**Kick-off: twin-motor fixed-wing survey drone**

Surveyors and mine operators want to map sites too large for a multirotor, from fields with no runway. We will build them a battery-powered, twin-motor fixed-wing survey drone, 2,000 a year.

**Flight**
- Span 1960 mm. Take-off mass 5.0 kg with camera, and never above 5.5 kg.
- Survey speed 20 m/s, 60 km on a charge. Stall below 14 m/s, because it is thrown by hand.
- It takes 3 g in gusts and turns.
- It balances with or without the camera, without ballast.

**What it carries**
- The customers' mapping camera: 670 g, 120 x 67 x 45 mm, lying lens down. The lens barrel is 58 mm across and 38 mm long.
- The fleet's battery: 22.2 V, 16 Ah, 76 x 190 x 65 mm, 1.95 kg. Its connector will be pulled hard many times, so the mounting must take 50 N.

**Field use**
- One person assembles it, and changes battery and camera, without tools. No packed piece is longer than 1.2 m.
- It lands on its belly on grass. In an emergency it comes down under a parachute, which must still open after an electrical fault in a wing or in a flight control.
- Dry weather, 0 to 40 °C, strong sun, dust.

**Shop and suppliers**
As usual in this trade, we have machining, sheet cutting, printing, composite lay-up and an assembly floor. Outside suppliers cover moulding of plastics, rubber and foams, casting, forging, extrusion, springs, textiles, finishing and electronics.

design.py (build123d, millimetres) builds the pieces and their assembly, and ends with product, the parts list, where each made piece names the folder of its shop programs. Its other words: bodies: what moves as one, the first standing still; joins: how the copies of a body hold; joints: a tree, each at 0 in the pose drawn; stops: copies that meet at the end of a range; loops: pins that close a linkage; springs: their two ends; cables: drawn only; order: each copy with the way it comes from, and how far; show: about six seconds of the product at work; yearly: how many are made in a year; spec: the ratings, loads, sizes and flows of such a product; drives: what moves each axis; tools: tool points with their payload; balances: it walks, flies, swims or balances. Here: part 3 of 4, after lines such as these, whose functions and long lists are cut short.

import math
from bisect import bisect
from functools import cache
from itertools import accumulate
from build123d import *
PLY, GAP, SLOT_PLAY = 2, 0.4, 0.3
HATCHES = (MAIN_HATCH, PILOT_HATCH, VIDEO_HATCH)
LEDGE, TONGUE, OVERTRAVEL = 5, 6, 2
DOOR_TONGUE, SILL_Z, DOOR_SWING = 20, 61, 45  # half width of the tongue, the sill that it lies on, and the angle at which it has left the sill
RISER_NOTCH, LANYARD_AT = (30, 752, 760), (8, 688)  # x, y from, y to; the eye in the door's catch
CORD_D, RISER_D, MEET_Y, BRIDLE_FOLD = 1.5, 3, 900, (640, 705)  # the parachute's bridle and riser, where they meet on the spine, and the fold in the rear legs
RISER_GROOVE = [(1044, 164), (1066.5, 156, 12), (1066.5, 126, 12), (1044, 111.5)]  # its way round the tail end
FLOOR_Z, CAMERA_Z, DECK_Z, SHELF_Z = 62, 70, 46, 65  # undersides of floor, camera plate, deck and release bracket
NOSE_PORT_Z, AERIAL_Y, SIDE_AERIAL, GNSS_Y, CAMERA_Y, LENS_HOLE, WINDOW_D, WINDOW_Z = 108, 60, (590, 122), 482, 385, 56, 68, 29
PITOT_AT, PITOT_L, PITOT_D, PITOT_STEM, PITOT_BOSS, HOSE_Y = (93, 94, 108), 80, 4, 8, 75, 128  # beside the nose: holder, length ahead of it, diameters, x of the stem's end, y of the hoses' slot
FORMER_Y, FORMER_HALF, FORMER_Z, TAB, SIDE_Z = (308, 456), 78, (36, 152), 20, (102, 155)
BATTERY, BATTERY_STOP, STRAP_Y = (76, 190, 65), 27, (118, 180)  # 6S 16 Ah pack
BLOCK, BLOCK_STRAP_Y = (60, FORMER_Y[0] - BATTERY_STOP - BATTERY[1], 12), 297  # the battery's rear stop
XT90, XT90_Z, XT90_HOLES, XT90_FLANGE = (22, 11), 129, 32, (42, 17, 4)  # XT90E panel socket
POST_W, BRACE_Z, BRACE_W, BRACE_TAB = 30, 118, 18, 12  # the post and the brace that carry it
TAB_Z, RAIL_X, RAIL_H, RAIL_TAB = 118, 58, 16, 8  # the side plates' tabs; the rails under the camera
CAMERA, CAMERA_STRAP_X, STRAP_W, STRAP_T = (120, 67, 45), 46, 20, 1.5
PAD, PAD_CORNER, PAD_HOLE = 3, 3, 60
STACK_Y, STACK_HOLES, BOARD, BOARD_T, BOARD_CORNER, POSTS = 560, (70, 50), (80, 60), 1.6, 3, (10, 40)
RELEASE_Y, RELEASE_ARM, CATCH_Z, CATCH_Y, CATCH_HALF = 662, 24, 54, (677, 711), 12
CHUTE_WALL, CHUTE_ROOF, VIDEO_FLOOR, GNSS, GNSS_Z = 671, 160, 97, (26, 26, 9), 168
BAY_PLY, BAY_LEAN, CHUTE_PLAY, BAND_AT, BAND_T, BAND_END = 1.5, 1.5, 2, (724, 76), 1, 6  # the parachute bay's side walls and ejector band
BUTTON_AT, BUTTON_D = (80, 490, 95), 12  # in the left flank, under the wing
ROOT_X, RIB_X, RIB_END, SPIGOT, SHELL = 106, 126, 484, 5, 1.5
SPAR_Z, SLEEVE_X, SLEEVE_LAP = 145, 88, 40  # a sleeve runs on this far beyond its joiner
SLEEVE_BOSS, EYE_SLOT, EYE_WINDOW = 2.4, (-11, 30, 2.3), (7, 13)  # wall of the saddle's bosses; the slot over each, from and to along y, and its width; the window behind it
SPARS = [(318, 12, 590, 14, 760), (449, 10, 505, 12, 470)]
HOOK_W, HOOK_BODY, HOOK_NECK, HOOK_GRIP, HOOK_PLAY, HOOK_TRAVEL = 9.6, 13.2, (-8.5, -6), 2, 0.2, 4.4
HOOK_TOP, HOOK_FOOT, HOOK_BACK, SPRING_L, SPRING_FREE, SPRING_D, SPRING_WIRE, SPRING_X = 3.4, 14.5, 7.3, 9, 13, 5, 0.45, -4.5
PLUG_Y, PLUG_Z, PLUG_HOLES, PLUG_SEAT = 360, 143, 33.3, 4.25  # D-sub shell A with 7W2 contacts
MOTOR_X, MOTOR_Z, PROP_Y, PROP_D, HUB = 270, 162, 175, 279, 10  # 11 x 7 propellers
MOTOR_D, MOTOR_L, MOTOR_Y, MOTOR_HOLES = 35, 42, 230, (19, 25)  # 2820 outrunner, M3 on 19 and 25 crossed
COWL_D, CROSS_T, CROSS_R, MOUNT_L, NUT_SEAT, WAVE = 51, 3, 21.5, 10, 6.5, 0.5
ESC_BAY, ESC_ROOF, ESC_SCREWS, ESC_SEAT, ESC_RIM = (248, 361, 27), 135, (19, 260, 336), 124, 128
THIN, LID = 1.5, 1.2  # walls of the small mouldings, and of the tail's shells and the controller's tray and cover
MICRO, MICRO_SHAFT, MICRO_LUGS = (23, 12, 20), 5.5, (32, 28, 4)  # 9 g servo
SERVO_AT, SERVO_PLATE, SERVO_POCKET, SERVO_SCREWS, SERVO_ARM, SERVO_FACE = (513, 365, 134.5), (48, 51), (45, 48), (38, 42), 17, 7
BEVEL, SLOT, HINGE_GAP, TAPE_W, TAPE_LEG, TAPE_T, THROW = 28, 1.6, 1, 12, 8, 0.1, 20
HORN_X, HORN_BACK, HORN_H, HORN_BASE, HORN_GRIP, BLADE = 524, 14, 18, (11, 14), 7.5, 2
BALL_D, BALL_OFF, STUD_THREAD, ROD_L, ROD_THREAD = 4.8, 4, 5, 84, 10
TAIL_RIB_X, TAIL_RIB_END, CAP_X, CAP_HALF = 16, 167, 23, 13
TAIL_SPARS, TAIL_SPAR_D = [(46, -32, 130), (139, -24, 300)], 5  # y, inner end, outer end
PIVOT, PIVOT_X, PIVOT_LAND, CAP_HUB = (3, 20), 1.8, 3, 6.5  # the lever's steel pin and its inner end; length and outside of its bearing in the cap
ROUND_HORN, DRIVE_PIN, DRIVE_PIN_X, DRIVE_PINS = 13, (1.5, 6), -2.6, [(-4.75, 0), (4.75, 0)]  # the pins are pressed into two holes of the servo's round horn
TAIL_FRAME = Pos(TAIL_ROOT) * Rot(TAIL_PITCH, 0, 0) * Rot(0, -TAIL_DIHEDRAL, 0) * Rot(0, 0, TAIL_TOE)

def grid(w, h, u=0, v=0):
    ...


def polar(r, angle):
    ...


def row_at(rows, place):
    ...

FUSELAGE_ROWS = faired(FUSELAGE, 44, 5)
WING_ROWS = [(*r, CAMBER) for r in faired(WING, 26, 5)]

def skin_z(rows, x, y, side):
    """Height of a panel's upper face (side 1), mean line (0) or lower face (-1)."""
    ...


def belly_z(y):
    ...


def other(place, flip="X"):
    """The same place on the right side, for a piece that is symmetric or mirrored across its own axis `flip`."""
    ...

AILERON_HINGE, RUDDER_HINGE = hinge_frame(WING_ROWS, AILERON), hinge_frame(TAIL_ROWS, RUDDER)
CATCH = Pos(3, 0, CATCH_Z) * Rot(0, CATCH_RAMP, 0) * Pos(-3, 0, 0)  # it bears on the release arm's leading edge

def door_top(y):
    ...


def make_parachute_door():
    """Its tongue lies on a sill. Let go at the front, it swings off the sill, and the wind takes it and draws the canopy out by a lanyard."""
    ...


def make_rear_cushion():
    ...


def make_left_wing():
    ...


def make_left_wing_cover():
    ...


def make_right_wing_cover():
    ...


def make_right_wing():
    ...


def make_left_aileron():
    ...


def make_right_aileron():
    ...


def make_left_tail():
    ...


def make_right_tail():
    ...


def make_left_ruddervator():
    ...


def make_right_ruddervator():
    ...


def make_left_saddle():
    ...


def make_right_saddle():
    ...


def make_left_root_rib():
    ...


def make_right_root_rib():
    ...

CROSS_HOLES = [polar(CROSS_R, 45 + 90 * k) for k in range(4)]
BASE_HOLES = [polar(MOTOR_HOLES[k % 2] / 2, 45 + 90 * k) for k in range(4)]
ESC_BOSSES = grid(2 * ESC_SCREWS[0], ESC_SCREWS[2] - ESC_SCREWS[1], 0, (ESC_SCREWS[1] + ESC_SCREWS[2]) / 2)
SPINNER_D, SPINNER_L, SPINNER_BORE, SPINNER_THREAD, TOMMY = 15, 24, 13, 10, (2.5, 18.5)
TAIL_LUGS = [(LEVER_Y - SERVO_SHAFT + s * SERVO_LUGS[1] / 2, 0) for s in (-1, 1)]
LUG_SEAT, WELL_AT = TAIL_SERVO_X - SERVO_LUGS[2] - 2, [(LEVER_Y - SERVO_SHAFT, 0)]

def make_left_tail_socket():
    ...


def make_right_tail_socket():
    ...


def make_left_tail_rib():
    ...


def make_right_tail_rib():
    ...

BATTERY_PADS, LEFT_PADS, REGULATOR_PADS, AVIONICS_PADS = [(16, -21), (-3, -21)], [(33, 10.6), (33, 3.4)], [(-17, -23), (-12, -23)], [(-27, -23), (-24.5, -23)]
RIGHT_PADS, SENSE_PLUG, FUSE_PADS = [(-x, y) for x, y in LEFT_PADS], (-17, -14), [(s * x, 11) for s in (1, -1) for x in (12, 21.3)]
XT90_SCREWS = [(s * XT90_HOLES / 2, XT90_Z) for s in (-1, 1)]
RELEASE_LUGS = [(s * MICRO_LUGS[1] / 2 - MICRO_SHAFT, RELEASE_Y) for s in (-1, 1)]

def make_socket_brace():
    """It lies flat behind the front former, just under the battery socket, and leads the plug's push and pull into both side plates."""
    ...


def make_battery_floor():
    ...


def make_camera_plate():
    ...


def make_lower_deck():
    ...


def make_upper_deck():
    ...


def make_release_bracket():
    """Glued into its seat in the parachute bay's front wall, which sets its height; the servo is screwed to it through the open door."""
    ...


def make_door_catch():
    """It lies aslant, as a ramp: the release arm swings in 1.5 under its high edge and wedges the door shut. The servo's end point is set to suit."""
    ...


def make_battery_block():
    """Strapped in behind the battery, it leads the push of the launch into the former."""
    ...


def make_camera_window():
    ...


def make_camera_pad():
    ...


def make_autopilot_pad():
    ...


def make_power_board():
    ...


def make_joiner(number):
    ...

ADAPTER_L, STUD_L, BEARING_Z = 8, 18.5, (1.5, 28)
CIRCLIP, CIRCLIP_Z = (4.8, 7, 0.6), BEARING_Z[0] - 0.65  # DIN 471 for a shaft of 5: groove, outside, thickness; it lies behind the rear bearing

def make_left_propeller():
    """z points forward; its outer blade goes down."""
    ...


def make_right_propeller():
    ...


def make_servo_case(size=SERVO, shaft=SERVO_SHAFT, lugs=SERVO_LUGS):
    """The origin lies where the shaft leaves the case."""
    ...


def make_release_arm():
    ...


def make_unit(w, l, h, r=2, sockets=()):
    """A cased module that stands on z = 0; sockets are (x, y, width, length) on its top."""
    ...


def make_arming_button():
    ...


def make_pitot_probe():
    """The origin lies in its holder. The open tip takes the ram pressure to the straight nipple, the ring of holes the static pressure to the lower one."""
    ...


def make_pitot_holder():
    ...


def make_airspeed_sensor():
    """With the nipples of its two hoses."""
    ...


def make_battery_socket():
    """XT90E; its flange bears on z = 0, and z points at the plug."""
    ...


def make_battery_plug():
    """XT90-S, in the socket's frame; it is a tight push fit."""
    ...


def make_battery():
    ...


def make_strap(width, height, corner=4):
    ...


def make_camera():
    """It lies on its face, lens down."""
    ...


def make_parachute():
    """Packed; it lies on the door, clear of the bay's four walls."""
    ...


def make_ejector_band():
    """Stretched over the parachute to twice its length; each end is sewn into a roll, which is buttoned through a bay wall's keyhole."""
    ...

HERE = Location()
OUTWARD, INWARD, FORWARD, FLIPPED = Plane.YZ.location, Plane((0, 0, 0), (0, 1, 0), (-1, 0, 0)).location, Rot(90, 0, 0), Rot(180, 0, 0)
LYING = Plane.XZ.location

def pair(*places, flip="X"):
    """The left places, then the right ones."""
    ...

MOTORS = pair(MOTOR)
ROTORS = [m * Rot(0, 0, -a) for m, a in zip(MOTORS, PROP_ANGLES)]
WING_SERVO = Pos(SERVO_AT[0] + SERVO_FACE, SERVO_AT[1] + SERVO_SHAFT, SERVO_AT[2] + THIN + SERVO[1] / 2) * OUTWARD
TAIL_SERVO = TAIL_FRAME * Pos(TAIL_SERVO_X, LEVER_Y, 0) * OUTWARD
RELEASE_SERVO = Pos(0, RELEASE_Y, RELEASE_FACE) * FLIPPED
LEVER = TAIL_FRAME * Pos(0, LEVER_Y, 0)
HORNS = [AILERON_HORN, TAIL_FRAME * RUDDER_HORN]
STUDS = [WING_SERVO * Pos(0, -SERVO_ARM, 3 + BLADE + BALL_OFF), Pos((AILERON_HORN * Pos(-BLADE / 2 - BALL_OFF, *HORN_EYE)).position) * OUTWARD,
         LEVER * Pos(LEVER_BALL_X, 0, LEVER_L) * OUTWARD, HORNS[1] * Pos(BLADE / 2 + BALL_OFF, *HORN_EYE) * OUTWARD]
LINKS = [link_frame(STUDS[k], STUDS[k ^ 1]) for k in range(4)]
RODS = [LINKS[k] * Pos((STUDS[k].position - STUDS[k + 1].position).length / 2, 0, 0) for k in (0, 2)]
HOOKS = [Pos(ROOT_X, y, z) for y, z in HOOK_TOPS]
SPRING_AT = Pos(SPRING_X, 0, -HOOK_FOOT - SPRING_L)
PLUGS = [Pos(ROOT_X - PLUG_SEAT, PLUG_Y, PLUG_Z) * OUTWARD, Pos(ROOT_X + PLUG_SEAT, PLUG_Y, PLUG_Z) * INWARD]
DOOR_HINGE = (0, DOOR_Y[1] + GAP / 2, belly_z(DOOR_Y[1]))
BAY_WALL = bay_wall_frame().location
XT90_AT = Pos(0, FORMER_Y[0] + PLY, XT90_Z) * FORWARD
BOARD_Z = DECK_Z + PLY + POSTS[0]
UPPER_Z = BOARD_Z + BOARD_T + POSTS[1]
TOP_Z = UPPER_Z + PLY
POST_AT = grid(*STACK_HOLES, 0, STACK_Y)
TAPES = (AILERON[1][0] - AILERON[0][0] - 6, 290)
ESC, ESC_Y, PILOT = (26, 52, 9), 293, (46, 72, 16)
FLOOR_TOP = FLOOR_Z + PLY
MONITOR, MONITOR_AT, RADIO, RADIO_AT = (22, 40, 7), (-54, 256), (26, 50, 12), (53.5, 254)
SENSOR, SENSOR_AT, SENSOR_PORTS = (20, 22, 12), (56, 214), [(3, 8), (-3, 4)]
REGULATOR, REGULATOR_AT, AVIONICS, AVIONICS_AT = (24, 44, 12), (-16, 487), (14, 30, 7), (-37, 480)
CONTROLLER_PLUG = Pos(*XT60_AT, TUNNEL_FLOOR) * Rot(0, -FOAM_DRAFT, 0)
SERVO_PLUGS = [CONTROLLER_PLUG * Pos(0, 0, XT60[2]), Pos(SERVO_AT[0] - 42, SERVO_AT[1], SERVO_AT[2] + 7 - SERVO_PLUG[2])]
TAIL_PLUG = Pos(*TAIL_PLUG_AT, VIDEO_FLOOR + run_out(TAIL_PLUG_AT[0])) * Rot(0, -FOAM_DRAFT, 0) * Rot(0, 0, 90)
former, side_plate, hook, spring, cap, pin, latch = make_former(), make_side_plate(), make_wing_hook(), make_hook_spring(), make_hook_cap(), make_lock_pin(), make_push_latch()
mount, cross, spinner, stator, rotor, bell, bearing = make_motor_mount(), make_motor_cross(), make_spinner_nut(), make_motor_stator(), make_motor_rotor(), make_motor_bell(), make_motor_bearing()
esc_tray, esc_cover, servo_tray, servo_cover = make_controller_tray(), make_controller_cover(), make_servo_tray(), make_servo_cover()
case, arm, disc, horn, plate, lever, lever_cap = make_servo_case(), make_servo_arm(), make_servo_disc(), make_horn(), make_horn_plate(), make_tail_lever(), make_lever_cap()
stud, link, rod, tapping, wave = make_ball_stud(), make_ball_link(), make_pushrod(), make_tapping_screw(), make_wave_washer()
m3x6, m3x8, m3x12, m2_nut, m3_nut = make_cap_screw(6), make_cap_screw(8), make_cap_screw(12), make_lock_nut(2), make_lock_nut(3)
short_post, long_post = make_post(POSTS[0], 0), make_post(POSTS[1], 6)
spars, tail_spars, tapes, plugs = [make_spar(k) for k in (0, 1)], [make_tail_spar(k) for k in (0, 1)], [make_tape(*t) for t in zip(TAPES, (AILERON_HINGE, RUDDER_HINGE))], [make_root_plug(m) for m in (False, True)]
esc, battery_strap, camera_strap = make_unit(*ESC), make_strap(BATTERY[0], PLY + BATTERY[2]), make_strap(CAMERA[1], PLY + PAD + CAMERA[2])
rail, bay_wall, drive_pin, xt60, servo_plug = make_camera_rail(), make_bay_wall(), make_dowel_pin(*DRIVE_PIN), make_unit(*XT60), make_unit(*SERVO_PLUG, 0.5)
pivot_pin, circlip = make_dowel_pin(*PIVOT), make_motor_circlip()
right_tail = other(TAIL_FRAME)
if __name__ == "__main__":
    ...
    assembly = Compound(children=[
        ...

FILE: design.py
        HERE * make_rear_cushion(),  # Rear cushion-1
        HERE * make_parachute_door(),  # Parachute door-1
        CATCH * make_door_catch(),  # Door catch-1
        *[p * bay_wall for p in (BAY_WALL, other(BAY_WALL * Pos(0, 0, BAY_PLY), "Z"))],  # Bay wall
        HERE * make_ejector_band(),  # Ejector band-1
        HERE * make_parachute(),  # Parachute-1
        HERE * make_release_bracket(),  # Release bracket-1
        RELEASE_SERVO * make_servo_case(MICRO, MICRO_SHAFT, MICRO_LUGS),  # Release servo-1
        RELEASE_SERVO * make_release_arm(),  # Release arm-1
        *[Pos(x, y, SHELF_Z - 2) * FLIPPED * tapping for x, y in RELEASE_LUGS],  # Release screw
        *[Pos(0, y + PLY, 0) * LYING * former for y in FORMER_Y],  # Former
        *[Pos(x, 0, 0) * OUTWARD * side_plate for x in (FORMER_HALF - PLY, -FORMER_HALF)],  # Side plate
        Pos(0, 0, BRACE_Z) * make_socket_brace(),  # Socket brace-1
        Pos(0, 0, FLOOR_Z) * make_battery_floor(),  # Battery floor-1
        Pos(0, BATTERY_STOP + BATTERY[1] / 2, FLOOR_TOP) * make_battery(),  # Battery-1
        *[Pos(0, y, FLOOR_Z) * battery_strap for y in STRAP_Y],  # Battery strap
        Pos(0, FORMER_Y[0] - BLOCK[1] / 2, FLOOR_TOP) * make_battery_block(),  # Battery block-1
        Pos(0, BLOCK_STRAP_Y, FLOOR_Z) * make_strap(BLOCK[0], PLY + BLOCK[2], 0),  # Block strap-1
        XT90_AT * make_battery_socket(),  # Battery socket-1
        XT90_AT * make_battery_plug(),  # Battery plug-1
        *[XT90_AT * Pos(x, 0, PLY) * wave for x, _ in XT90_SCREWS],  # Socket washer
        *[XT90_AT * Pos(x, 0, PLY + WAVE) * m3x6 for x, _ in XT90_SCREWS],  # Socket screw
        Pos(*MONITOR_AT, FLOOR_TOP) * make_unit(*MONITOR, 2, [(0, -13, 18, 5), (0, 14, 8, 4)]),  # Cell monitor-1
        Pos(0, 0, CAMERA_Z) * make_camera_plate(),  # Camera plate-1
        *[Pos(s * RAIL_X - PLY / 2, 0, 0) * OUTWARD * rail for s in (1, -1)],  # Camera rail
        Pos(0, CAMERA_Y, CAMERA_Z + PLY) * make_camera_pad(),  # Camera pad-1
        Pos(0, CAMERA_Y, CAMERA_Z + PLY + PAD) * make_camera(),  # Camera-1
        *[Pos(s * CAMERA_STRAP_X, CAMERA_Y, CAMERA_Z) * Rot(0, 0, 90) * camera_strap for s in (1, -1)],  # Camera strap
        Pos(0, CAMERA_Y, WINDOW_Z) * make_camera_window(),  # Camera window-1
        Pos(0, 0, DECK_Z) * make_lower_deck(),  # Lower deck-1
        *[Pos(x, y, z) * wave for z in (DECK_Z - WAVE, TOP_Z) for x, y in POST_AT],  # Deck washer
        *[Pos(x, y, DECK_Z - WAVE) * FLIPPED * m3x6 for x, y in POST_AT],  # Lower deck screw
        *[Pos(x, y, DECK_Z + PLY) * short_post for x, y in POST_AT],  # Short post
        Pos(0, STACK_Y, BOARD_Z) * make_power_board(),  # Power board-1
        *[Pos(x, y, BOARD_Z + BOARD_T) * long_post for x, y in POST_AT],  # Long post
        Pos(0, STACK_Y, UPPER_Z) * make_upper_deck(),  # Upper deck-1
        *[Pos(x, y, TOP_Z + WAVE) * m3x8 for x, y in POST_AT],  # Upper deck screw
        Pos(0, STACK_Y, TOP_Z) * make_autopilot_pad(),  # Autopilot pad-1
        Pos(0, STACK_Y, TOP_Z + PAD) * make_unit(*PILOT, 5, [(0, 28, 38, 8), *((x, y, 10, 5) for x in (-14, 0, 14) for y in (-28, -16, -4))]),  # Autopilot-1
        Pos(-36, STACK_Y, TOP_Z) * make_unit(18, 36, 9, 2, [(0, 12, 8, 4)]),  # Receiver-1
        Pos(BUTTON_AT) * OUTWARD * make_arming_button(),  # Arming button-1
        Pos(*REGULATOR_AT, DECK_Z + PLY) * make_unit(*REGULATOR),  # Regulator-1
        Pos(*AVIONICS_AT, DECK_Z + PLY) * make_unit(*AVIONICS),  # Avionics regulator-1
        Pos(0, GNSS_Y, GNSS_Z) * make_unit(*GNSS),  # Satellite receiver-1
        Pos(*SENSOR_AT, FLOOR_TOP) * make_airspeed_sensor(),  # Airspeed sensor-1
        Pos(PITOT_AT) * make_pitot_probe(),  # Pitot probe-1
        Pos(PITOT_AT) * make_pitot_holder(),  # Pitot holder-1
        Pos(*RADIO_AT, FLOOR_TOP) * make_unit(*RADIO, 2, [(0, 18, 10, 4)]),  # Telemetry radio-1
        HERE * make_left_saddle(),  # Left saddle-1
        HERE * make_right_saddle(),  # Right saddle-1
        *[p * hook for p in pair(*HOOKS, flip="Y")],  # Wing hook
        *[p * spring for p in pair(*(h * SPRING_AT for h in HOOKS))],  # Hook spring
        *[p * cap for p in pair(*(h * Pos(-HOOK_BACK - 3, 0, -12.5) * OUTWARD * Rot(0, 0, 90) for h in HOOKS))],  # Hook cap
        *[p * plugs[0] for p in pair(PLUGS[0])],  # Root socket
        *[p * plugs[1] for p in pair(PLUGS[1])],  # Root plug
        *[p * tapping for p in pair(*(q * Pos(s * PLUG_HOLES / 2, 0, 1) for q in PLUGS for s in (-1, 1)))],  # Plug screw
        Pos(0, SPARS[0][0], SPAR_Z) * make_joiner(0),  # Front joiner-1
        Pos(0, SPARS[1][0], SPAR_Z) * make_joiner(1),  # Rear joiner-1
        HERE * make_left_wing(),  # Left wing-1
        HERE * make_right_wing(),  # Right wing-1
        HERE * make_left_wing_cover(),  # Left wing cover-1
        HERE * make_right_wing_cover(),  # Right wing cover-1
        *[p * spars[0] for p in pair(Pos(0, SPARS[0][0], SPAR_Z), flip="Y")],  # Front spar
        *[p * spars[1] for p in pair(Pos(0, SPARS[1][0], SPAR_Z), flip="Y")],  # Rear spar
        HERE * make_left_root_rib(),  # Left root rib-1
        HERE * make_right_root_rib(),  # Right root rib-1
        *[m * Pos(0, 0, -CROSS_T - MOUNT_L) * mount for m in MOTORS],  # Motor mount
        *[m * Rot(0, 0, 45 + 90 * k) * Pos(CROSS_R, 0, NUT_SEAT - MOUNT_L - CROSS_T) * FLIPPED * Rot(0, 0, 30) * m3_nut for m in MOTORS for k in range(4)],  # Cross nut
        *[m * Pos(0, 0, -CROSS_T) * cross for m in MOTORS],  # Motor cross
        *[m * Pos(x, y, -CROSS_T - WAVE) * wave for m in MOTORS for x, y in BASE_HOLES],  # Motor washer
        *[m * Pos(x, y, -CROSS_T - WAVE) * FLIPPED * m3x8 for m in MOTORS for x, y in BASE_HOLES],  # Motor screw
        *[m * Pos(x, y, 0) * m3x12 for m in MOTORS for x, y in CROSS_HOLES],  # Cross screw
        *[m * stator for m in MOTORS],  # Motor stator
        *[m * Pos(0, 0, z) * bearing for m in MOTORS for z in BEARING_Z],  # Motor bearing
        *[m * rotor for m in ROTORS],  # Motor rotor
        *[m * Pos(0, 0, CIRCLIP_Z) * circlip for m in ROTORS],  # Motor circlip
        ROTORS[0] * bell,  # Left motor bell-1
        ROTORS[1] * bell,  # Right motor bell-1
        ROTORS[0] * Pos(0, 0, MOTOR_Y - PROP_Y) * make_left_propeller(),  # Left propeller-1
        ROTORS[1] * Pos(0, 0, MOTOR_Y - PROP_Y) * make_right_propeller(),  # Right propeller-1
        ROTORS[0] * Pos(0, 0, MOTOR_Y - PROP_Y + HUB / 2) * spinner,  # Left spinner nut-1
        ROTORS[1] * Pos(0, 0, MOTOR_Y - PROP_Y + HUB / 2) * spinner,  # Right spinner nut-1
        *[p * esc_tray for p in pair(Pos(MOTOR_X, 0, 0))],  # Controller tray
        *[p * esc for p in pair(Pos(MOTOR_X, ESC_Y, ESC_ROOF - LID - ESC[2]))],  # Speed controller
        *[p * xt60 for p in pair(CONTROLLER_PLUG)],  # Controller plug
        *[p * servo_plug for p in pair(*SERVO_PLUGS)],  # Servo plug
        *[p * esc_cover for p in pair(Pos(MOTOR_X, 0, 0))],  # Controller cover
        *[p * tapping for p in pair(*(Pos(MOTOR_X + x, y, ESC_SEAT) * FLIPPED for x, y in ESC_BOSSES))],  # Controller screw
        *[p * servo_tray for p in pair(Pos(SERVO_AT), flip="Y")],  # Servo tray
        *[p * servo_cover for p in pair(Pos(SERVO_AT), flip="Y")],  # Servo cover
        *[p * tapping for p in pair(*(Pos(SERVO_AT) * Pos(x, y, 0) * FLIPPED for x, y in grid(*SERVO_SCREWS)))],  # Servo cover screw
        *[p * case for p in pair(WING_SERVO, flip="Y")],  # Aileron servo
        *[p * arm for p in pair(WING_SERVO)],  # Servo arm
        HERE * make_left_aileron(),  # Left aileron-1
        HERE * make_right_aileron(),  # Right aileron-1
        *[p * tapes[0] for p in pair(AILERON_HINGE.location * Pos(TAPES[0] / 2 + 3, 0, 0))],  # Aileron tape
        *[p * horn for p in pair(*HORNS)],  # Horn
        *[p * plate for p in pair(*(h * Pos(0, 0, -HORN_GRIP - THIN) for h in HORNS))],  # Horn plate
        *[p * stud for p in pair(*STUDS)],  # Ball stud
        *[p * m2_nut for p in pair(*(s * Pos(0, 0, -BALL_OFF - BLADE) * FLIPPED for s in STUDS))],  # Stud nut
        *[p * link for p in pair(*LINKS, flip="Y")],  # Ball link
        *[p * rod for p in pair(*RODS)],  # Pushrod
        TAIL_FRAME * make_left_tail_socket(),  # Left tail socket-1
        right_tail * make_right_tail_socket(),  # Right tail socket-1
        *[p * case for p in pair(TAIL_SERVO, flip="Y")],  # Tail servo
        *[p * disc for p in pair(TAIL_SERVO)],  # Round horn
        *[p * servo_plug for p in pair(TAIL_PLUG)],  # Tail plug
        *[p * tapping for p in pair(*(TAIL_FRAME * Pos(LUG_SEAT + 2, y, z) * OUTWARD for y, z in TAIL_LUGS))],  # Tail servo screw
        TAIL_FRAME * make_left_tail(),  # Left tail-1
        right_tail * make_right_tail(),  # Right tail-1
        *[p * tail_spars[0] for p in pair(TAIL_FRAME * Pos(0, TAIL_SPARS[0][0], 0), flip="Y")],  # Front tail spar
        *[p * tail_spars[1] for p in pair(TAIL_FRAME * Pos(0, TAIL_SPARS[1][0], 0), flip="Y")],  # Rear tail spar
        TAIL_FRAME * make_left_tail_rib(),  # Left tail rib-1
        right_tail * make_right_tail_rib(),  # Right tail rib-1
        *[p * lever for p in pair(LEVER, flip="Y")],  # Tail lever
        *[p * drive_pin for p in pair(*(LEVER * Pos(DRIVE_PIN_X, y, z) * OUTWARD for y, z in DRIVE_PINS))],  # Drive pin
        *[p * pivot_pin for p in pair(LEVER * Pos(PIVOT_X, 0, 0) * OUTWARD)],  # Pivot pin
        *[p * lever_cap for p in pair(LEVER, flip="Y")],  # Lever cap
        TAIL_FRAME * make_left_ruddervator(),  # Left ruddervator-1
        right_tail * make_right_ruddervator(),  # Right ruddervator-1
        *[p * tapes[1] for p in pair(TAIL_FRAME * RUDDER_HINGE.location * Pos(TAPES[1] / 2 + TAIL_RIB_X + 2, 0, 0))],  # Tail tape
    ])


# ================================================================ product
WHITE, BLACK, BLUE, YELLOW = "#f1f2f3 plastic", "#1d1e20 plastic", "#1478dc paint", "#e6b800 plastic"
SIDES = [("left", "Left", 1, 1), ("right", "Right", 2, -1)]  # name, piece prefix, copy number, sign of x


def copies(name, count, side=None):
    """All of a piece's copies, or the half of them on side 1 or 2."""
    numbers = range(1, count + 1) if side is None else range((side - 1) * count // 2 + 1, side * count // 2 + 1)
    return [f"{name}-{n}" for n in numbers]


def point(p, sign=1):
    p = Vector(p)
    return [round(sign * p.X, 4), round(p.Y, 4), round(p.Z, 4)]


def made(material, finish, *names, **more):
    return {n: {"folder": n.lower().replace(" ", "_"), "material": material, "finish": finish, **more} for n in names}


def bought(what, grams, finish=BLACK, material="ABS", **more):
    return {"bought": what, "grams": grams, "finish": finish, "material": material, **more}


def thread(male, d, pitch, start, end):
    return {"male": male, "d": d, "pitch": pitch, "from": list(start), "to": list(end)}


def handed(*names):
    return [f"{side} {n}" for n in names for side in ("Left", "Right")]


MOTOR_NAME = "brushless outrunner motor 2820, 550 rpm/V, 22.2 V 40 A, bought as a handed pair: one propeller adapter M6 left-hand, one M6 right-hand"
WING_SERVO_NAME, TAIL_SERVO_NAME = (f"digital metal-gear servo 17 g, 5 V 1 A, 0.3 N m, with wire-ended fuse 2 A and {horn}" for horn in ("arm", "round horn and its screw"))
RELEASE_NAME, LINK_NAME, CARBON = "metal-gear servo 9 g, 5 V 0.7 A, 0.2 N m, with long arm", "ball link M2 with 4.8 ball stud", "carbon fibre"
PITOT_NAME = "pitot-static probe 4 mm with its holder and two silicone hoses"
pieces = {
    **made("foam", WHITE, *handed("fuselage", "wing", "wing cover", "aileron", "tail", "ruddervator"), "Main hatch", "Autopilot hatch", "Video hatch", "Parachute door"),
    **made("foam", BLACK, "Front cushion", "Rear cushion", "Camera pad", "Autopilot pad", "Battery block"),
    **made("PA6-GF30", BLACK, "Motor mount"),
    **made("PA6", BLACK, *handed("tail socket", "tail rib"), "Lever cap", "Horn", "Horn plate", "Lock pin"),
    **made("acetal (POM)", BLACK, "Tail lever"),
    **made("ASA", BLACK, *handed("saddle", "root rib"), "Controller tray", "Controller cover", "Servo tray", "Servo cover", "Release bracket", "Hook cap"),
    **made("plywood", "birch", "Former", "Side plate", "Socket brace", "Battery floor", "Camera plate", "Camera rail", "Lower deck", "Upper deck", "Door catch", "Bay wall"),
    **made("aluminium A380", "black paint", "Wing hook"),
    **made("stainless steel 304", "stainless steel", "Hook spring"),
    **made("stainless steel 304", "stainless steel", "Pushrod", threads=[thread(True, 2, 0.4, (s * ROD_L / 2, 0, 0), (s * (ROD_L / 2 - ROD_THREAD), 0, 0)) for s in (-1, 1)]),
    **made("aluminium 6061-T6", "aluminium", "Motor cross"),
    **made("aluminium 6061-T6", "#1478dc anodised", *handed("spinner nut"), threads=[thread(False, 6, 1, (0, 0, 0), (0, 0, SPINNER_THREAD))]),
    **made("PC", "clear", "Camera window"),
    **made("FR4", "green plastic", "Power board"),
    "Front joiner": bought("carbon tube 12 x 10 x 590, ground to 11.9", 31, material=CARBON),
    "Rear joiner": bought("carbon tube 10 x 8 x 505, ground to 9.9", 22, material=CARBON),
    # Each spar is two bought tubes that the fitter cuts, plugs and bonds into one
    "Front spar": bought("carbon tube 12 x 10 in a sleeve 14 x 12, ends plugged", 41, material=CARBON),
    "Rear spar": bought("carbon tube 10 x 8 in a sleeve 12 x 10, ends plugged", 21, material=CARBON),
    "Front tail spar": bought("carbon tube 5 x 3 x 162, ground to 4.97, ends plugged", 3.3, material=CARBON),
    "Rear tail spar": bought("carbon tube 5 x 3 x 324, ground to 4.97, ends plugged", 6.5, material=CARBON),
    "Motor stator": bought(MOTOR_NAME, 76, "dark grey paint", "steel", threads=[thread(False, 3, 0.5, (x, y, 0), (x, y, 6.5)) for x, y in BASE_HOLES]),
    "Motor bearing": bought(MOTOR_NAME, 2, "steel", "steel"),
    "Motor rotor": bought(MOTOR_NAME, 42, "aluminium", "steel"),
    "Motor circlip": bought(MOTOR_NAME, 0.1, "blackened steel", "steel"),
    **{n: bought(MOTOR_NAME, 18, BLUE, "aluminium", threads=[thread(True, 6, 1, (0, 0, MOTOR_L + ADAPTER_L + STUD_L), (0, 0, MOTOR_L + ADAPTER_L + 6))]) for n in handed("motor bell")},
    "Left propeller": bought("propeller 11 x 7, left-hand", 16, material="PA6-GF30"),
    "Right propeller": bought("propeller 11 x 7, right-hand", 16, material="PA6-GF30"),
    "Speed controller": bought("brushless speed controller 6S 40 A, with brake, low-voltage cut-off and sockets for the phases", 38),
    "Controller plug": bought("XT60 plug and socket, 60 A", 7, YELLOW, "PA6"),
    **{n: bought("three-pin servo plug and socket, 3 A", 1) for n in ("Servo plug", "Tail plug")},
    "Aileron servo": bought(WING_SERVO_NAME, 16),
    "Servo arm": bought(WING_SERVO_NAME, 1, WHITE, "PA6"),
    "Tail servo": bought(TAIL_SERVO_NAME, 16),
    "Round horn": bought(TAIL_SERVO_NAME, 1, WHITE, "PA6"),
    "Release servo": bought(RELEASE_NAME, 11),
    "Release arm": bought(RELEASE_NAME, 1, WHITE, "PA6"),

    "Ball stud": bought(LINK_NAME, 0.7, "brass", "brass", threads=[thread(True, 2, 0.4, (0, 0, -BALL_OFF), (0, 0, -BALL_OFF - STUD_THREAD))]),
    # The rod cuts its own thread in the nylon, which locks it; its length is set half a turn at a time with one link off its ball
    "Ball link": bought(LINK_NAME, 0.2, material="PA6", threads=[thread(False, 2, 0.4, (14, 0, 0), (4, 0, 0))]),
    "Root socket": bought("D-sub 7W2 socket, 2 x 40 A and 5 signal contacts", 9, "zinc steel", "brass"),
    "Root plug": bought("D-sub 7W2 plug, 2 x 40 A and 5 signal contacts", 8, "zinc steel", "brass"),
    "Push latch": bought("push-push latch 12 x 8", 1.2, material="PA6"),
    "Aileron tape": bought("glass-fibre hinge tape, two strips 350 long", 1.3, WHITE, "PET", flexible=True),
    "Tail tape": bought("glass-fibre hinge tape, two strips 290 long", 1.1, WHITE, "PET", flexible=True),
    # A flight pack has no cut-off of its own: the board's fuses, the cell monitor and the speed controllers guard it
    "Battery": bought("lithium polymer battery 6S 22.2 V 16 Ah 15C, with balance lead", 1950, "#2c3e66 plastic"),
    "Battery plug": bought("XT90-S anti-spark plug, 90 A", 8, YELLOW, "PA6"),
    "Battery socket": bought("XT90E panel socket, 90 A", 10, YELLOW, "PA6", threads=[thread(False, 3, 0.5, (x, 0, 0), (x, 0, -XT90_FLANGE[2])) for x, _ in XT90_SCREWS]),
    "Cell monitor": bought("cell voltage monitor 6S with thermistor, for low-voltage and over-temperature protection by the autopilot", 7),
    "Battery strap": bought("hook-and-loop strap 20 x 350", 6, material="fabric", flexible=True),
    "Block strap": bought("hook-and-loop strap 20 x 200", 3, material="fabric", flexible=True),
    "Ejector band": bought("elastic webbing 20 x 120 with rolled ends, 4 N at twice its length", 3, material="fabric", flexible=True),
    "Camera strap": bought("hook-and-loop strap 20 x 280", 5, material="fabric", flexible=True),
    "Camera": bought("mapping camera with 35 mm lens and its own cell", 670),
    "Parachute": bought("packed parachute for 6 kg, with a riser, a four-leg bridle and a lanyard", 210, "#e8641e plastic", "fabric"),
    "Autopilot": bought("autopilot with inertial sensors, barometer and 8 servo outputs on a main and an auxiliary rail that are fed apart, 5 V 2 W", 40),
    "Receiver": bought("radio receiver 2.4 GHz, 8 channels, 5 V", 8),
    "Arming button": bought("arming push button with lamp", 3),
    "Regulator": bought("step-down regulator 6S to 5 V 10 A, short-circuit proof", 24),
    "Avionics regulator": bought("step-down regulator 6S to 5 V 3 A, short-circuit proof", 6),
    "Satellite receiver": bought("satellite receiver with compass, 5 V", 14),
    "Airspeed sensor": bought("differential-pressure airspeed sensor, 5 V", 5, "grey plastic"),
    "Pitot probe": bought(PITOT_NAME, 4, "aluminium", "aluminium"),
    "Pitot holder": bought(PITOT_NAME, 1.5),
    "Telemetry radio": bought("telemetry radio 915 MHz with built-in aerial, 5 V 1 W", 20),
    "Short post": bought("hexagon spacer M3 x 10", 0.5, material="aluminium", threads=[thread(False, 3, 0.5, (0, 0, 0), (0, 0, POSTS[0]))]),
    "Long post": bought("hexagon spacer M3 x 40 with stud", 2.7, material="aluminium",
                        threads=[thread(True, 3, 0.5, (0, 0, 0), (0, 0, -6)), thread(False, 3, 0.5, (0, 0, POSTS[1]), (0, 0, POSTS[1] - 10))]),
    **{n: {"bought": "TAPPING 2.2x6.5"} for n in ("Plug screw", "Controller screw", "Servo cover screw", "Tail servo screw", "Release screw")},
    **{n: {"bought": "DIN137 M3"} for n in ("Deck washer", "Motor washer", "Socket washer")},
    **{n: {"bought": "ISO4762 M3x6"} for n in ("Lower deck screw", "Socket screw")},
    "Drive pin": {"bought": "ISO2338 1.5x6"},
    "Pivot pin": {"bought": "ISO2338 3x20"},
    "Upper deck screw": {"bought": "ISO4762 M3x8"},
    "Motor screw": {"bought": "ISO4762 M3x8"},
    "Cross screw": {"bought": "ISO4762 M3x12"},
    "Cross nut": {"bought": "ISO10511 M3"},
    "Stud nut": {"bought": "ISO10511 M2"},
}


def glued(piece, *others):
    return [[piece, o, "glue"] for o in others]


def put(names, way=None, travel=30, **more):
    step = {"put": [names] if isinstance(names, str) else names, **more}
    return {**step, "from": point(way), "travel": travel} if way is not None else step


def leverage(rod, stud, at, axis):
    """The arm on which a pushrod turns a stud about an axis."""
    return abs(axis.cross(stud.position - at).dot(Plane(RODS[rod]).x_dir))


def group(name, *steps):
    return {"group": name, "steps": list(steps)}


UP, DOWN, FORE, AFT, LEFT, RIGHT = (0, 0, 1), (0, 0, -1), (0, -1, 0), (0, 1, 0), (1, 0, 0), (-1, 0, 0)
HALVES, HATCH_NAMES = ["Left fuselage-1", "Right fuselage-1"], ["Main hatch-1", "Autopilot hatch-1", "Video hatch-1"]
bodies = {"frame": [], "release": ["Release arm-1"], "door": ["Parachute door-1", "Door catch-1"]}
RAILS, BAY_WALLS = copies("Camera rail", 2), copies("Bay wall", 2)
joins = [*glued(*HALVES),
         *(j for n in ("Former-1", "Former-2", "Battery floor-1", "Lower deck-1", "Release bracket-1", "Camera window-1", "Front cushion-1", "Rear cushion-1", *copies("Push latch", 3))
           for j in glued(n, *HALVES)),
         *glued("Former-1", "Battery floor-1"), *glued("Former-2", "Lower deck-1"), *(j for n in copies("Former", 2) for j in glued(n, "Camera plate-1", *RAILS, *copies("Side plate", 2))),
         *glued("Socket brace-1", "Former-1", *copies("Side plate", 2)), *glued("Door catch-1", "Parachute door-1"), *glued(HALVES[0], "Arming button-1", "Pitot holder-1"),
         *glued("Camera plate-1", "Camera pad-1", *RAILS), *glued("Upper deck-1", "Autopilot pad-1"),
         # These, the speed controllers and the plugs in the wings and the video bay are on double-sided tape and peel off
         *glued("Satellite receiver-1", *HALVES), *glued("Lower deck-1", "Regulator-1", "Avionics regulator-1"),
         *glued("Autopilot-1", "Autopilot pad-1"), *glued("Receiver-1", "Upper deck-1"), *glued("Battery floor-1", "Airspeed sensor-1", "Cell monitor-1", "Telemetry radio-1"),
         ["Battery plug-1", "Battery socket-1", "press"],
         *([s, n, "tie"] for s in copies("Battery strap", 2) for n in ("Battery-1", "Battery floor-1")),
         *(["Block strap-1", n, "tie"] for n in ("Battery block-1", "Battery floor-1")),
         *([s, n, "tie"] for s in copies("Camera strap", 2) for n in ("Camera-1", "Camera plate-1")),
         # The band is buttoned into the bay's walls; it only lies over the parachute, and presses it on the door
         *(["Ejector band-1", n, "tie"] for n in (*BAY_WALLS, "Parachute-1")),
         *(j for k, h in enumerate(HATCH_NAMES, 1) for j in ([h, f"Lock pin-{k}", "glue"], [f"Lock pin-{k}", f"Push latch-{k}", "snap"]))]
joints = [{"name": "release", "type": "hinge", "on": "frame", "moves": "release", "at": point(RELEASE_SERVO.position), "axis": UP, "range": [0, 80]},
          # The door swings about its rear edge until its tongue has left the sill, and then falls away
          {"name": "door", "type": "turn-slide", "on": "frame", "moves": "door", "at": point(DOOR_HINGE), "axis": DOWN, "about": LEFT, "range": {"turn": [0, DOOR_SWING], "slide": [0, 30]},
           "after": {"release": 80, "door.turn": DOOR_SWING}, "comes_out": True, "holds_by": ["Release arm-1", "Door catch-1"], "lifted": True}]
drives = [{"joint": "release", "by": ["Release servo-1", "Release arm-1"], "rated": 0.1, "peak": 0.2, "speed": 500}]
stops, loops, springs = [{"joint": "door.turn", "at": 0, "between": ["Parachute door-1", HALVES[0]]}], [], []
DECK_WASHERS = copies("Deck washer", 8)
order = [group("deck", put("Lower deck-1"), put([*copies("Short post", 4), "Regulator-1", "Avionics regulator-1"], UP), put(DECK_WASHERS[:4], DOWN), put(copies("Lower deck screw", 4), DOWN)),
         group("plywood frame", put("Former-1"), put(["Camera plate-1", "Socket brace-1"], AFT), put(RAILS, AFT), put("Former-2", AFT), put("Side plate-1", LEFT), put("Side plate-2", RIGHT),
               put("Battery floor-1", FORE), put("@deck", AFT), put(["Airspeed sensor-1", "Cell monitor-1", "Telemetry radio-1", "Camera pad-1"], UP, 15)),
         put(HALVES[0]), put("Arming button-1", LEFT), put("@plywood frame", RIGHT, 100),
         put(["Camera window-1", "Satellite receiver-1", "Release bracket-1", *copies("Push latch", 3)], RIGHT, 50),
         put(HALVES[1], RIGHT, 100), put(["Front cushion-1", "Rear cushion-1"], DOWN, 40), put(["Pitot holder-1", "Pitot probe-1"], LEFT),
         put(["Release servo-1", "Release arm-1"], DOWN, 70), put(copies("Release screw", 2), DOWN, 60),
         # The tail servos' extension leads are laid through the bulkheads' slots before the bay's walls go in
         put(BAY_WALLS[0], path=[[-15, 0, 0], [0, 0, -140]]), put(BAY_WALLS[1], path=[[15, 0, 0], [0, 0, -140]]), put("Ejector band-1", in_place="threaded"),
         # The battery socket's pigtail is soldered to the board on the bench, and the socket is led forward through the rear former; all else plugs in
         put("Power board-1", UP, 130), put(copies("Long post", 4), UP, 130),
         put("Battery socket-1", path=[[0, 30, 0], [0, 0, 80]]), put(copies("Socket washer", 2), path=[[0, -20, 0], [0, 0, 80]]), put(copies("Socket screw", 2), path=[[0, -20, 0], [0, 0, 80]]),
         group("avionics", put("Upper deck-1"), put(["Autopilot pad-1", "Receiver-1"], UP), put("Autopilot-1", UP)),
         put("@avionics", UP, 90), put(DECK_WASHERS[4:], UP, 90), put(copies("Upper deck screw", 4), UP, 90)]
SPAN, NORMAL = Plane(TAIL_FRAME).x_dir, Plane(TAIL_FRAME).z_dir
fitting = []

for side, Side, n, sign in SIDES:
    out, inward, span, root, normal = (sign, 0, 0), (-sign, 0, 0), point(SPAN, sign), point(-SPAN, sign), point(NORMAL, sign)
    saddle, rib, wing, socket, tail_rib, tail = (f"{Side} {p}-1" for p in ("saddle", "root rib", "wing", "tail socket", "tail rib", "tail"))
    hooks, caps, coils = (copies(p, 4, n) for p in ("Wing hook", "Hook cap", "Hook spring"))
    studs, nuts, links, plug_screws, cross_nuts = (copies(p, 8, n) for p in ("Ball stud", "Stud nut", "Ball link", "Plug screw", "Cross nut"))
    horns, plates, rods, bearings, drive_pins, servo_plugs = (copies(p, 4, n) for p in ("Horn", "Horn plate", "Pushrod", "Motor bearing", "Drive pin", "Servo plug"))
    wing_spars, pins = [f"Front spar-{n}", f"Rear spar-{n}"], [f"Front tail spar-{n}", f"Rear tail spar-{n}"]
    body = f"{side} wing"
    bodies[body] = [wing, f"{Side} wing cover-1", rib, *wing_spars, *plug_screws[2:], *cross_nuts, *bearings, *servo_plugs,
                    *(f"{p}-{n}" for p in ("Root plug", "Motor mount", "Motor cross", "Motor stator", "Controller tray", "Speed controller", "Controller plug", "Controller cover", "Servo tray",
                                           "Servo cover", "Aileron servo", "Aileron tape")),
                    *(c for p in ("Motor screw", "Motor washer", "Cross screw", "Controller screw", "Servo cover screw") for c in copies(p, 8, n))]
    bodies[f"{side} propeller"] = [f"Motor rotor-{n}", f"{Side} motor bell-1", f"Motor circlip-{n}", f"{Side} propeller-1", f"{Side} spinner nut-1"]
    joins += [*glued(HALVES[n - 1], saddle, socket, f"Side plate-{n}", f"Bay wall-{n}", f"Tail plug-{n}"), *glued(saddle, f"Side plate-{n}", *caps), *glued(wing, f"{Side} wing cover-1", *wing_spars),
              *glued(rib, wing, *wing_spars), *glued(wing, f"Motor mount-{n}", f"Controller tray-{n}", f"Servo tray-{n}", f"Controller plug-{n}", servo_plugs[1]),
              *glued(f"Controller tray-{n}", f"Speed controller-{n}"), *glued(f"Controller plug-{n}", servo_plugs[0]),
              *glued(tail, *pins), *glued(tail_rib, tail, f"Lever cap-{n}", *pins), [socket, tail_rib, "snap"], *([p, f"Round horn-{n}", "press"] for p in drive_pins),
              [f"Pivot pin-{n}", f"Tail lever-{n}", "press"]]

    # The two hooks, pressed down, let the wing slide off its joiners
    names = [f"{side} {end} hook" for end in ("front", "rear")]
    for name, copy, coil, place in zip(names, hooks, coils, HOOKS):
        bodies[name] = [copy]
        joints.append({"name": name, "type": "slide", "on": "frame", "moves": name, "at": point(place.position, sign), "axis": DOWN, "range": [0, HOOK_TRAVEL]})
        stops += [{"joint": name, "at": at, "between": [copy, saddle]} for at in (0, HOOK_TRAVEL)]
        foot = (place * SPRING_AT).position
        springs.append({"copy": coil, "from": ["frame", point(foot, sign)], "to": [name, point(foot + (0, 0, SPRING_L), sign)]})
    joints.append({"name": body, "type": "slide", "on": "frame", "moves": body, "at": point((ROOT_X, SPARS[0][0], SPAR_Z), sign), "axis": out, "range": [0, 215],
                   "comes_out": True, "after": {h: HOOK_TRAVEL for h in names}, "holds_by": [hooks[0], rib]})
    stops.append({"joint": body, "at": 0, "between": [rib, saddle]})
    joints.append({"name": f"{side} propeller", "type": "hinge", "on": body, "moves": f"{side} propeller", "at": point((MOTOR_X, PROP_Y, MOTOR_Z), sign), "axis": (0, sign, 0)})
    drives.append({"joint": f"{side} propeller", "by": [f"Motor stator-{n}", f"Motor rotor-{n}"], "rated": 0.45, "peak": 0.7, "speed": 57000})

    # Servo, pushrod and control surface: first the aileron, then the ruddervator
    for k, (name, on, panel, servo, crank, tape, hinge) in enumerate((
            ("aileron", body, wing, WING_SERVO, [f"Servo arm-{n}"], f"Aileron tape-{n}", AILERON_HINGE),
            ("ruddervator", "frame", tail, TAIL_SERVO, [f"Round horn-{n}", f"Tail lever-{n}", f"Pivot pin-{n}", *drive_pins], f"Tail tape-{n}", Plane(TAIL_FRAME * RUDDER_HINGE.location)))):
        surface, name = f"{Side} {name}-1", f"{side} {name}"
        bodies[name] = [surface, horns[k], plates[k], studs[2 * k + 1], nuts[2 * k + 1]]
        bodies[f"{name} servo"] = [*crank, studs[2 * k], nuts[2 * k]]
        bodies[f"{name} rod"] = [rods[k], *links[2 * k:2 * k + 2]]
        joins += [*glued(tape, panel, surface), *glued(surface, horns[k], plates[k])]
        joints += [{"name": name, "type": "hinge", "on": on, "moves": name, "at": point(hinge.origin, sign), "axis": point(hinge.x_dir * sign, sign), "range": [-THROW, THROW], "flexes": tape},
                   {"name": f"{name} rod", "type": "ball", "on": name, "moves": f"{name} rod", "at": point(STUDS[2 * k + 1].position, sign), "axis": point(Plane(RODS[k]).x_dir, sign), "range": [-30, 30]},
                   {"name": f"{name} servo", "type": "hinge", "on": on, "moves": f"{name} servo", "at": point(servo.position, sign), "axis": point(Plane(servo).z_dir * sign, sign)}]
        loops.append({"between": [f"{name} rod", f"{name} servo"], "type": "ball", "at": point(STUDS[2 * k].position, sign), "axis": point(Plane(servo).z_dir, sign)})
        gearing = leverage(k, STUDS[2 * k + 1], hinge.origin, hinge.x_dir) / leverage(k, STUDS[2 * k], servo.position, Plane(servo).z_dir)
        drives.append({"joint": name, "by": [f"{('Aileron', 'Tail')[k]} servo-{n}", crank[0]], "rated": round(0.15 * gearing, 2), "peak": round(0.3 * gearing, 2), "speed": round(400 / gearing)})

    def linkage(k, way):
        """The steps that screw both links on pushrod k, set it in place and tighten its nuts."""
        along = Plane(RODS[k]).x_dir
        return [group(f"{side} pushrod {k + 1}", put(rods[k]), put([links[2 * k], studs[2 * k]], point(-along, sign), 15), put([links[2 * k + 1], studs[2 * k + 1]], point(along, sign), 15)),
                put(f"@{side} pushrod {k + 1}", way, 8), put(nuts[2 * k:2 * k + 2], [-v for v in way], 4)]

    # The bridle's eyes are slipped over the saddle's bosses before it is glued on
    order += [group(f"{side} saddle", put(saddle), put(f"Root socket-{n}", out), put(plug_screws[:2], out),
                    put(hooks, path=[[0, 0, -HOOK_TRAVEL], [-sign * 30, 0, 0]]), put(coils, inward, 15), put(caps, inward, 15)),
              put(f"@{side} saddle", out, 50),
              # The horn is unscrewed and laid on the bench while its pins are pressed in, so that the servo's gears take none of the force
              group(f"{side} tail servo", put([f"Tail servo-{n}", f"Round horn-{n}"]), put(drive_pins, span, 10)),
              # The servo's plug and lead go through the well's floor first, and are joined to their extension through the video hatch
              put(socket, span, 60), put(f"@{side} tail servo", span, 60), put(copies("Tail servo screw", 4, n), span, 40), put(f"Tail plug-{n}", UP, 90)]
    fitting += [group(f"{side} mount", put(f"Motor mount-{n}"), put(cross_nuts, AFT, 12)),
                group(f"{side} motor", put([f"Motor stator-{n}", *bearings, f"Motor rotor-{n}", f"{Side} motor bell-1", f"Motor circlip-{n}"]), put(f"Motor cross-{n}", AFT),
                      put(copies("Motor washer", 8, n), AFT), put(copies("Motor screw", 8, n), AFT)),
                group(f"{side} rib", put(rib), put(f"Root plug-{n}", inward), put(plug_screws[2:], inward)),
                group(f"{side} aileron", put(f"{Side} aileron-1"), put(horns[0], DOWN, 15), put(plates[0], UP, 10)),
                group(f"{side} wing", put(wing), put(wing_spars, inward, 700), put(f"{Side} wing cover-1", DOWN), put(f"@{side} rib", inward, 50), put(f"@{side} mount", FORE, 60), put(f"@{side} motor", FORE, 60),
                      put(copies("Cross screw", 8, n), FORE, 60), put([f"Controller tray-{n}", f"Servo tray-{n}"], DOWN), put(f"Speed controller-{n}", DOWN),
                      put(f"Controller plug-{n}", path=[[sign * 24, 4, 0.5], [0, 0, -45]]), put(servo_plugs[0], path=[[sign * 28, 4, 0.5], [0, 0, -45]]),
                      put(servo_plugs[1], path=[[sign * 38, 0, 0], [0, 0, -30]]),
                      put([f"Aileron servo-{n}", f"Servo arm-{n}"], DOWN), put([f"Controller cover-{n}", f"Servo cover-{n}"], DOWN),
                      put(copies("Controller screw", 8, n) + copies("Servo cover screw", 8, n), DOWN), put(f"Aileron tape-{n}", UP, 15), put(f"@{side} aileron", AFT, 30),
                      *linkage(0, out), put(f"{Side} propeller-1", FORE), put(f"{Side} spinner nut-1", FORE)),
                # The pin is pressed flush with the floor of the lever's recess
                group(f"{side} lever", put(f"Tail lever-{n}"), put(f"Pivot pin-{n}", span)),
                group(f"{side} tail rib", put(tail_rib), put(f"@{side} lever", span), put(f"Lever cap-{n}", span)),
                group(f"{side} ruddervator", put(f"{Side} ruddervator-1"), put(horns[1], normal, 15), put(plates[1], [-v for v in normal], 10)),
                # Spars and rib are glued with the spars' ends in a socket as the jig
                group(f"{side} tail", put(tail), put(pins, root, 320), put(f"@{side} tail rib", root, 60), put(f"Tail tape-{n}", normal, 15), put(f"@{side} ruddervator", AFT, 30), *linkage(1, span)),
                put(f"@{side} tail", span, 60),
                put(f"@{side} wing", out, 215, aside={h: [0, 0, -HOOK_TRAVEL] for h in hooks})]

order += [put("Parachute-1", DOWN, 160), group("door", put("Parachute door-1"), put("Door catch-1", UP)),
          # The door goes in tongue first and is swung shut; the servo then turns its arm under the catch
          put("@door", DOWN, 50, turn={"at": point(DOOR_HINGE), "axis": LEFT, "angle": DOOR_SWING}, aside={"Release arm-1": [0, -12, 0]}),
          put("Camera-1", UP, 160), put(copies("Camera strap", 2), in_place="threaded"),
          put("Battery-1", path=[[0, 0, 0.5], [0, 81, 0], [0, 0, 150]]), put(copies("Battery strap", 2), in_place="threaded"),
          put("Battery block-1", turn={"at": [0, FORMER_Y[0], FLOOR_TOP + BLOCK[2]], "axis": RIGHT, "angle": 30}, path=[[0, 0, 25], [0, -15, 0], [0, 0, 110]]),
          put("Block strap-1", in_place="threaded"), put("Battery plug-1", path=[[0, -20, 0], [0, 0, 80]]),
          put(["Front joiner-1", "Rear joiner-1"], LEFT, 420), *fitting]

# A hatch goes in tongue first and is pressed down into its latch
for k, (name, (corners, ledge, _), angle) in enumerate(zip(HATCH_NAMES, HATCHES, (6, 18, 22)), 1):
    order += [group(name[:-2], put(name), put(f"Lock pin-{k}", FORE, 15)),
              put(f"@{name[:-2]}", (0, -1, 1), 40, turn={"at": [0, corners[-1][1], ledge + TONGUE], "axis": RIGHT, "angle": angle})]


def lead(body, d, finish, *corners, sign=1):
    """A cable along a line of corners, each rounded to a little over three diameters."""
    p = [Vector(c) for c in corners]
    ways = [(b - a).normalized() for a, b in zip(p, p[1:])]
    through = [(p[0], ways[0])]
    for corner, before, after in zip(p[1:], ways, ways[1:]):
        reach = 3.3 * d * math.tan(math.radians(before.get_angle(after)) / 2)
        through += [(corner - before * reach, before), (corner + after * reach, after)]
    through.append((p[-1], ways[-1]))
    return {"d": d, "finish": finish, "through": [[body, point(at, sign), point(way, sign)] for at, way in through]}


def on_board(pad):
    return pad[0], STACK_Y + pad[1], BOARD_Z + BOARD_T


def over(at, z):
    return at[0], at[1], z


def on_pilot(x, y):
    return x, STACK_Y + y, TOP_Z + PAD + PILOT[2] - 3


def on_skin(y, angle, off=CORD_D):
    """Where a cord lies on the fuselage; the angle runs from the left flank over the back."""
    _, half, bottom, mid, top, low, high = row_at(FUSELAGE_ROWS, y)
    c, s = polar(1, angle)
    power, rise = (high, top - mid) if s > 0 else (low, mid - bottom)
    r = (abs(c) ** power + abs(s) ** power) ** (-1 / power)
    return (half + off) * r * c, y, mid + (rise + off) * r * s


def bridle_leg(spar, sign):
    """Its eye on a boss of the saddle, its black chafe guard across the saddle, and its run along the shoulder to the spine; a rear leg's slack lies in a fold."""
    (y, _, _, sleeve, _), x = SPARS[spar], ROOT_X - SHELL - EYE_SLOT[2] / 2
    over_saddle = lambda u, v, rise: (u, y + v, skin_z(WING_ROWS, ROOT_X, y + v, 1) + rise)
    throat, radius = Vector(over_saddle(x, EYE_SLOT[1] - 5, 1.5)), sleeve / 2 + SLEEVE_BOSS + CORD_D / 2
    turn = [(Vector(x, y, SPAR_Z) + (0, *polar(radius, a)), Vector(0, *polar(1, a + 90))) for a in range(90, 330 - 30 * spar, 25)]
    eye = [(throat, (turn[0][0] - throat).normalized()), *turn, (throat, (throat - turn[-1][0]).normalized())]
    (front, rear), lane = BRIDLE_FOLD, 47 - 3 * spar
    run = ([(y + 65, lane), *((v, lane) for v in range(420, 700, 35))] if spar == 0 else
           [(y + 80, 37), (y + 120, 33), (front - 30, 24), (front + 10, 24), (rear, 22), (rear, 33), (front, 34), (front, lane), (rear - 20, lane)])
    run += [(730, lane + 3), (775, lane + 6), (820, lane + 7), (865, lane + 8), (880, lane + 18), (MEET_Y, 86)]
    leg = lead("frame", CORD_D, WHITE, throat, over_saddle(90, EYE_SLOT[1] + 15, 5.5), *(on_skin(*p) for p in run), sign=sign)
    return ({"d": CORD_D, "finish": BLACK, "through": [["frame", point(at, sign), point(way, sign)] for at, way in eye]},
            {**leg, "finish": BLACK, "through": leg["through"][:4]}, {**leg, "through": leg["through"][3:]})


def riser():
    """From the bridle aft between the tail panels, round the tail end in its groove, forward along the belly and past the door into its notch."""
    x, y, off = RISER_NOTCH[0] + RISER_D / 2 + 0.5, sum(RISER_NOTCH[1:]) / 2, RISER_D / 2 + 0.3
    groove = [(0, v + off * len(r), z + way * off) for (v, z, *r), way in zip(RISER_GROOVE, (1, 1, -1, -1))]
    belly = [(1025, -90), (950, -90), (870, -90), (835, -90), (816, -80), (801, -68), (787, -57), (774, -52), (y + 8, -52)]
    run = lead("frame", RISER_D, WHITE, *(on_skin(v, 90, off) for v in (MEET_Y, 960)), *groove, *(on_skin(v, angle, off + 0.3) for v, angle in belly))
    return {**run, "through": [*run["through"], ["frame", point((x + 6, y, belly_z(y) + 4.5)), RIGHT], ["frame", point((x, y, door_top(y))), UP]]}


# Rails
#   22.2 V, 80 A peak: battery > XT90 plug on the front former (the isolator) > 10 AWG pair > power board with its shunt and a fuse for each of the four branches
#   22.2 V, 40 A peak a side: 40 A fuse > XT60 > 14 AWG pair > root plug > XT60 > speed controller > three phases > motor (sensorless, braked electrically)
#   5 V, 4 A for the flight servos: 5 A fuse > XT30 > regulator > 18 AWG pair on two plugs > autopilot's main rail > a 2 A fuse in each servo's plus wire > two aileron servos (through the root plugs), two tail servos, 1 A each
#   5 V, 1.7 A for the avionics: 2 A fuse > XH plug > avionics regulator > auxiliary rail > release servo; and > autopilot > receiver, satellite receiver, airspeed sensor, telemetry radio, arming button
#   so a fault in a wing or a flight servo leaves the autopilot and the parachute alive; the board's current amplifier and the cell monitor run on the battery
# Signals
#   each servo's potentiometer is read by its own driver; servos and speed controllers take pulses from the autopilot
#   the cell monitor reads the balance lead and a thermistor on the pack; on a low or hot cell the autopilot turns home or opens the parachute
#   the arming button and the radio's throttle cut stop both throttle signals; the camera has its own cell and a trigger lead
# No lead crosses the camera's way out. Long leads are taped down every 100 mm and their soldered ends are sleeved; tape, sleeves, the servos' fuses in them and the plugs on the board are not drawn
RED, DARK, SERVO_LEAD, HOSE = "red rubber", "black rubber", "#d9772b plastic", "#e4e6e8 rubber"
plus, minus = (on_board(p) for p in BATTERY_PADS)
flank, pack_end, pack_top, pole = BATTERY[0] / 2, BATTERY_STOP + BATTERY[1], FLOOR_TOP + BATTERY[2], 5.5
plug_end, socket_end, duct, deck_top = FORMER_Y[0] + PLY - 31, FORMER_Y[0] + PLY + 11, 58, DECK_Z + PLY
(sensor_x, sensor_y), (radio_x, radio_y), (monitor_x, monitor_y), (avionics_x, avionics_y) = SENSOR_AT, RADIO_AT, MONITOR_AT, AVIONICS_AT
cables = [*(lead("frame", 5, colour, (x, pack_end - 22, pack_top), (x, pack_end - 22, 162), (x, 234, 162), (x, 256, XT90_Z), (x, plug_end, XT90_Z)) for x, colour in ((pole, RED), (-pole, DARK))),
          lead("frame", 5, RED, (pole, socket_end, XT90_Z), (pole, 338, XT90_Z), (69, 338, 104), (69, 428, 104), (56, 456, 98), (56, 476, 98), (plus[0], 508, 80), over(plus, 80), plus),
          lead("frame", 5, DARK, (-pole, socket_end, XT90_Z), (-pole, 344, XT90_Z), (69, 344, 96), (69, 428, 96), (54, 456, 90), (40, 470, 86), (minus[0], 506, 80), over(minus, 80), minus),
          lead("frame", 3, DARK, (-28, pack_end, 104), (-28, monitor_y - 13, 104), (monitor_x, monitor_y - 13, 104), (monitor_x, monitor_y - 13, FLOOR_TOP + MONITOR[2] - 3)),
          lead("frame", 1.2, DARK, (monitor_x, monitor_y - MONITOR[1] / 2, 67), (monitor_x, 205, 67), (monitor_x, 205, 92), (-flank, 205, 92)),
          # The three leads from the nose pass under the camera's plate
          lead("frame", 2, DARK, (monitor_x, monitor_y + 14, FLOOR_TOP + MONITOR[2] - 3), (monitor_x, monitor_y + 14, 80), (-50, 287, 80), (-45, 297, duct), (-45, 466, duct),
               (-38, 505, 134), (-14, 544, 134), on_pilot(-14, -16)),
          lead("frame", 2, DARK, (sensor_x, sensor_y + 6, FLOOR_TOP + SENSOR[2] - 3), (sensor_x, sensor_y + 6, 86), (43, 236, 86), (41, 285, 86), (38, 297, duct), (38, 466, duct),
               (32, 500, duct), (32, 516, 132), (14, 532, 132), on_pilot(14, -28)),
          lead("frame", 2, DARK, (radio_x, radio_y + 18, FLOOR_TOP + RADIO[2] - 3), (radio_x, radio_y + 18, 84), (50, 287, 84), (45, 297, duct), (45, 466, duct),
               (37, 502, duct), (37, 518, 134), (14, 544, 134), on_pilot(14, -16)),
          *(lead("frame", 2, colour, p, over(p, 74), (p[0], 523, 74), (p[0], 517, 55), (p[0], REGULATOR_AT[1] + REGULATOR[1] / 2, 55)) for p, colour in zip(map(on_board, REGULATOR_PADS), (RED, DARK))),
          *(lead("frame", 2.3, colour, (x, 472, deck_top + REGULATOR[2]), (x, 472, 90), (x + 10, 510, 142), (x + 10, 588, 142), on_pilot(x + 10, 28)) for x, colour in ((-14, RED), (-17, DARK))),
          *(lead("frame", 1.4, colour, p, over(p, 72), (p[0], 524, 72), (p[0] - 11, 508, 52), (p[0] - 11, avionics_y + AVIONICS[1] / 2, 52)) for p, colour in zip(map(on_board, AVIONICS_PADS), (RED, DARK))),
          *(lead("frame", 1.4, colour, (avionics_x + 3 + u, 472, deck_top + AVIONICS[2]), (avionics_x + 3 + u, 472, 84), (u - 22, 510, 132), (u - 15, 532, 132), on_pilot(u - 15, -28))
            for u, colour in ((0, RED), (2, DARK))),
          *(lead("frame", 1.4, colour, (avionics_x + u, 486, deck_top + AVIONICS[2]), (avionics_x + u, 486, 84), (u - 28, 518, 148), (u + 5, 570, 148), (u + 5, 588, 148), on_pilot(u + 5, 28))
            for u, colour in ((0, RED), (2, DARK))),
          lead("frame", 2, SERVO_LEAD, on_pilot(1, 28), (1, 588, 132), (1, 612, 132), (-5, 612, 76), (-5, RELEASE_Y - MICRO[1] / 2, 76)),
          lead("frame", 2, DARK, over(on_board(SENSE_PLUG), 63), over(on_board(SENSE_PLUG), 88), (-4, 515, 88), (4, 515, 137), (4, 548, 137), (0, 556, 137), on_pilot(0, -4)),
          lead("frame", 2, DARK, (-36, 572, TOP_Z + 6), (-36, 572, 130), (-14, 556, 130), on_pilot(-14, -4)),
          lead("frame", 2, DARK, BUTTON_AT, (68, *BUTTON_AT[1:]), (62, 530, 110), (32, 556, 130), (14, 556, 130), on_pilot(14, -4)),
          lead("frame", 2, DARK, (0, GNSS_Y, GNSS_Z), (0, GNSS_Y, 130), (0, 532, 130), on_pilot(0, -28)),
          lead("frame", 2, DARK, (28, CAMERA_Y + CAMERA[1] / 2, 108), (28, 470, 108), (8, 512, 129), (8, 536, 129), (0, 544, 129), on_pilot(0, -16)),
          # Ram and static pressure
          *(lead("frame", 4, HOSE, (PITOT_AT[0], PITOT_AT[1] + 18, z), (PITOT_AT[0], HOSE_Y - 8, z), (70, HOSE_Y + 15, z), (sensor_x + u, 174 + 2 * u, FLOOR_TOP + v), (sensor_x + u, sensor_y - SENSOR[1] / 2 - 5, FLOOR_TOP + v))
            for z, (u, v) in zip((PITOT_AT[2], PITOT_AT[2] - 5), SENSOR_PORTS)),
          # Riser and bridle, of Dyneema for 2 kN a leg, lie outside under tear-off tape. The canopy streams aft under the tail, and strips the riser off round the tail's end
          # and up between the panels. The legs then meet 630 above the balance point, so that the aircraft lands level on its cushions
          riser(), *(cord for spar in (0, 1) for sign in (1, -1) for cord in bridle_leg(spar, sign)),
          # The lanyard from the door to the canopy's crown; its length lies in the pack
          {"d": 1, "finish": WHITE, "through": [["door", point((CATCH * Pos(*LANYARD_AT)).position), DOWN], ["door", [LANYARD_AT[0] + 4, LANYARD_AT[1], CATCH_Z - 4.5], LEFT],
                                                ["frame", [LANYARD_AT[0] + 14, LANYARD_AT[1], CATCH_Z + 2 * PLY], UP]]}]
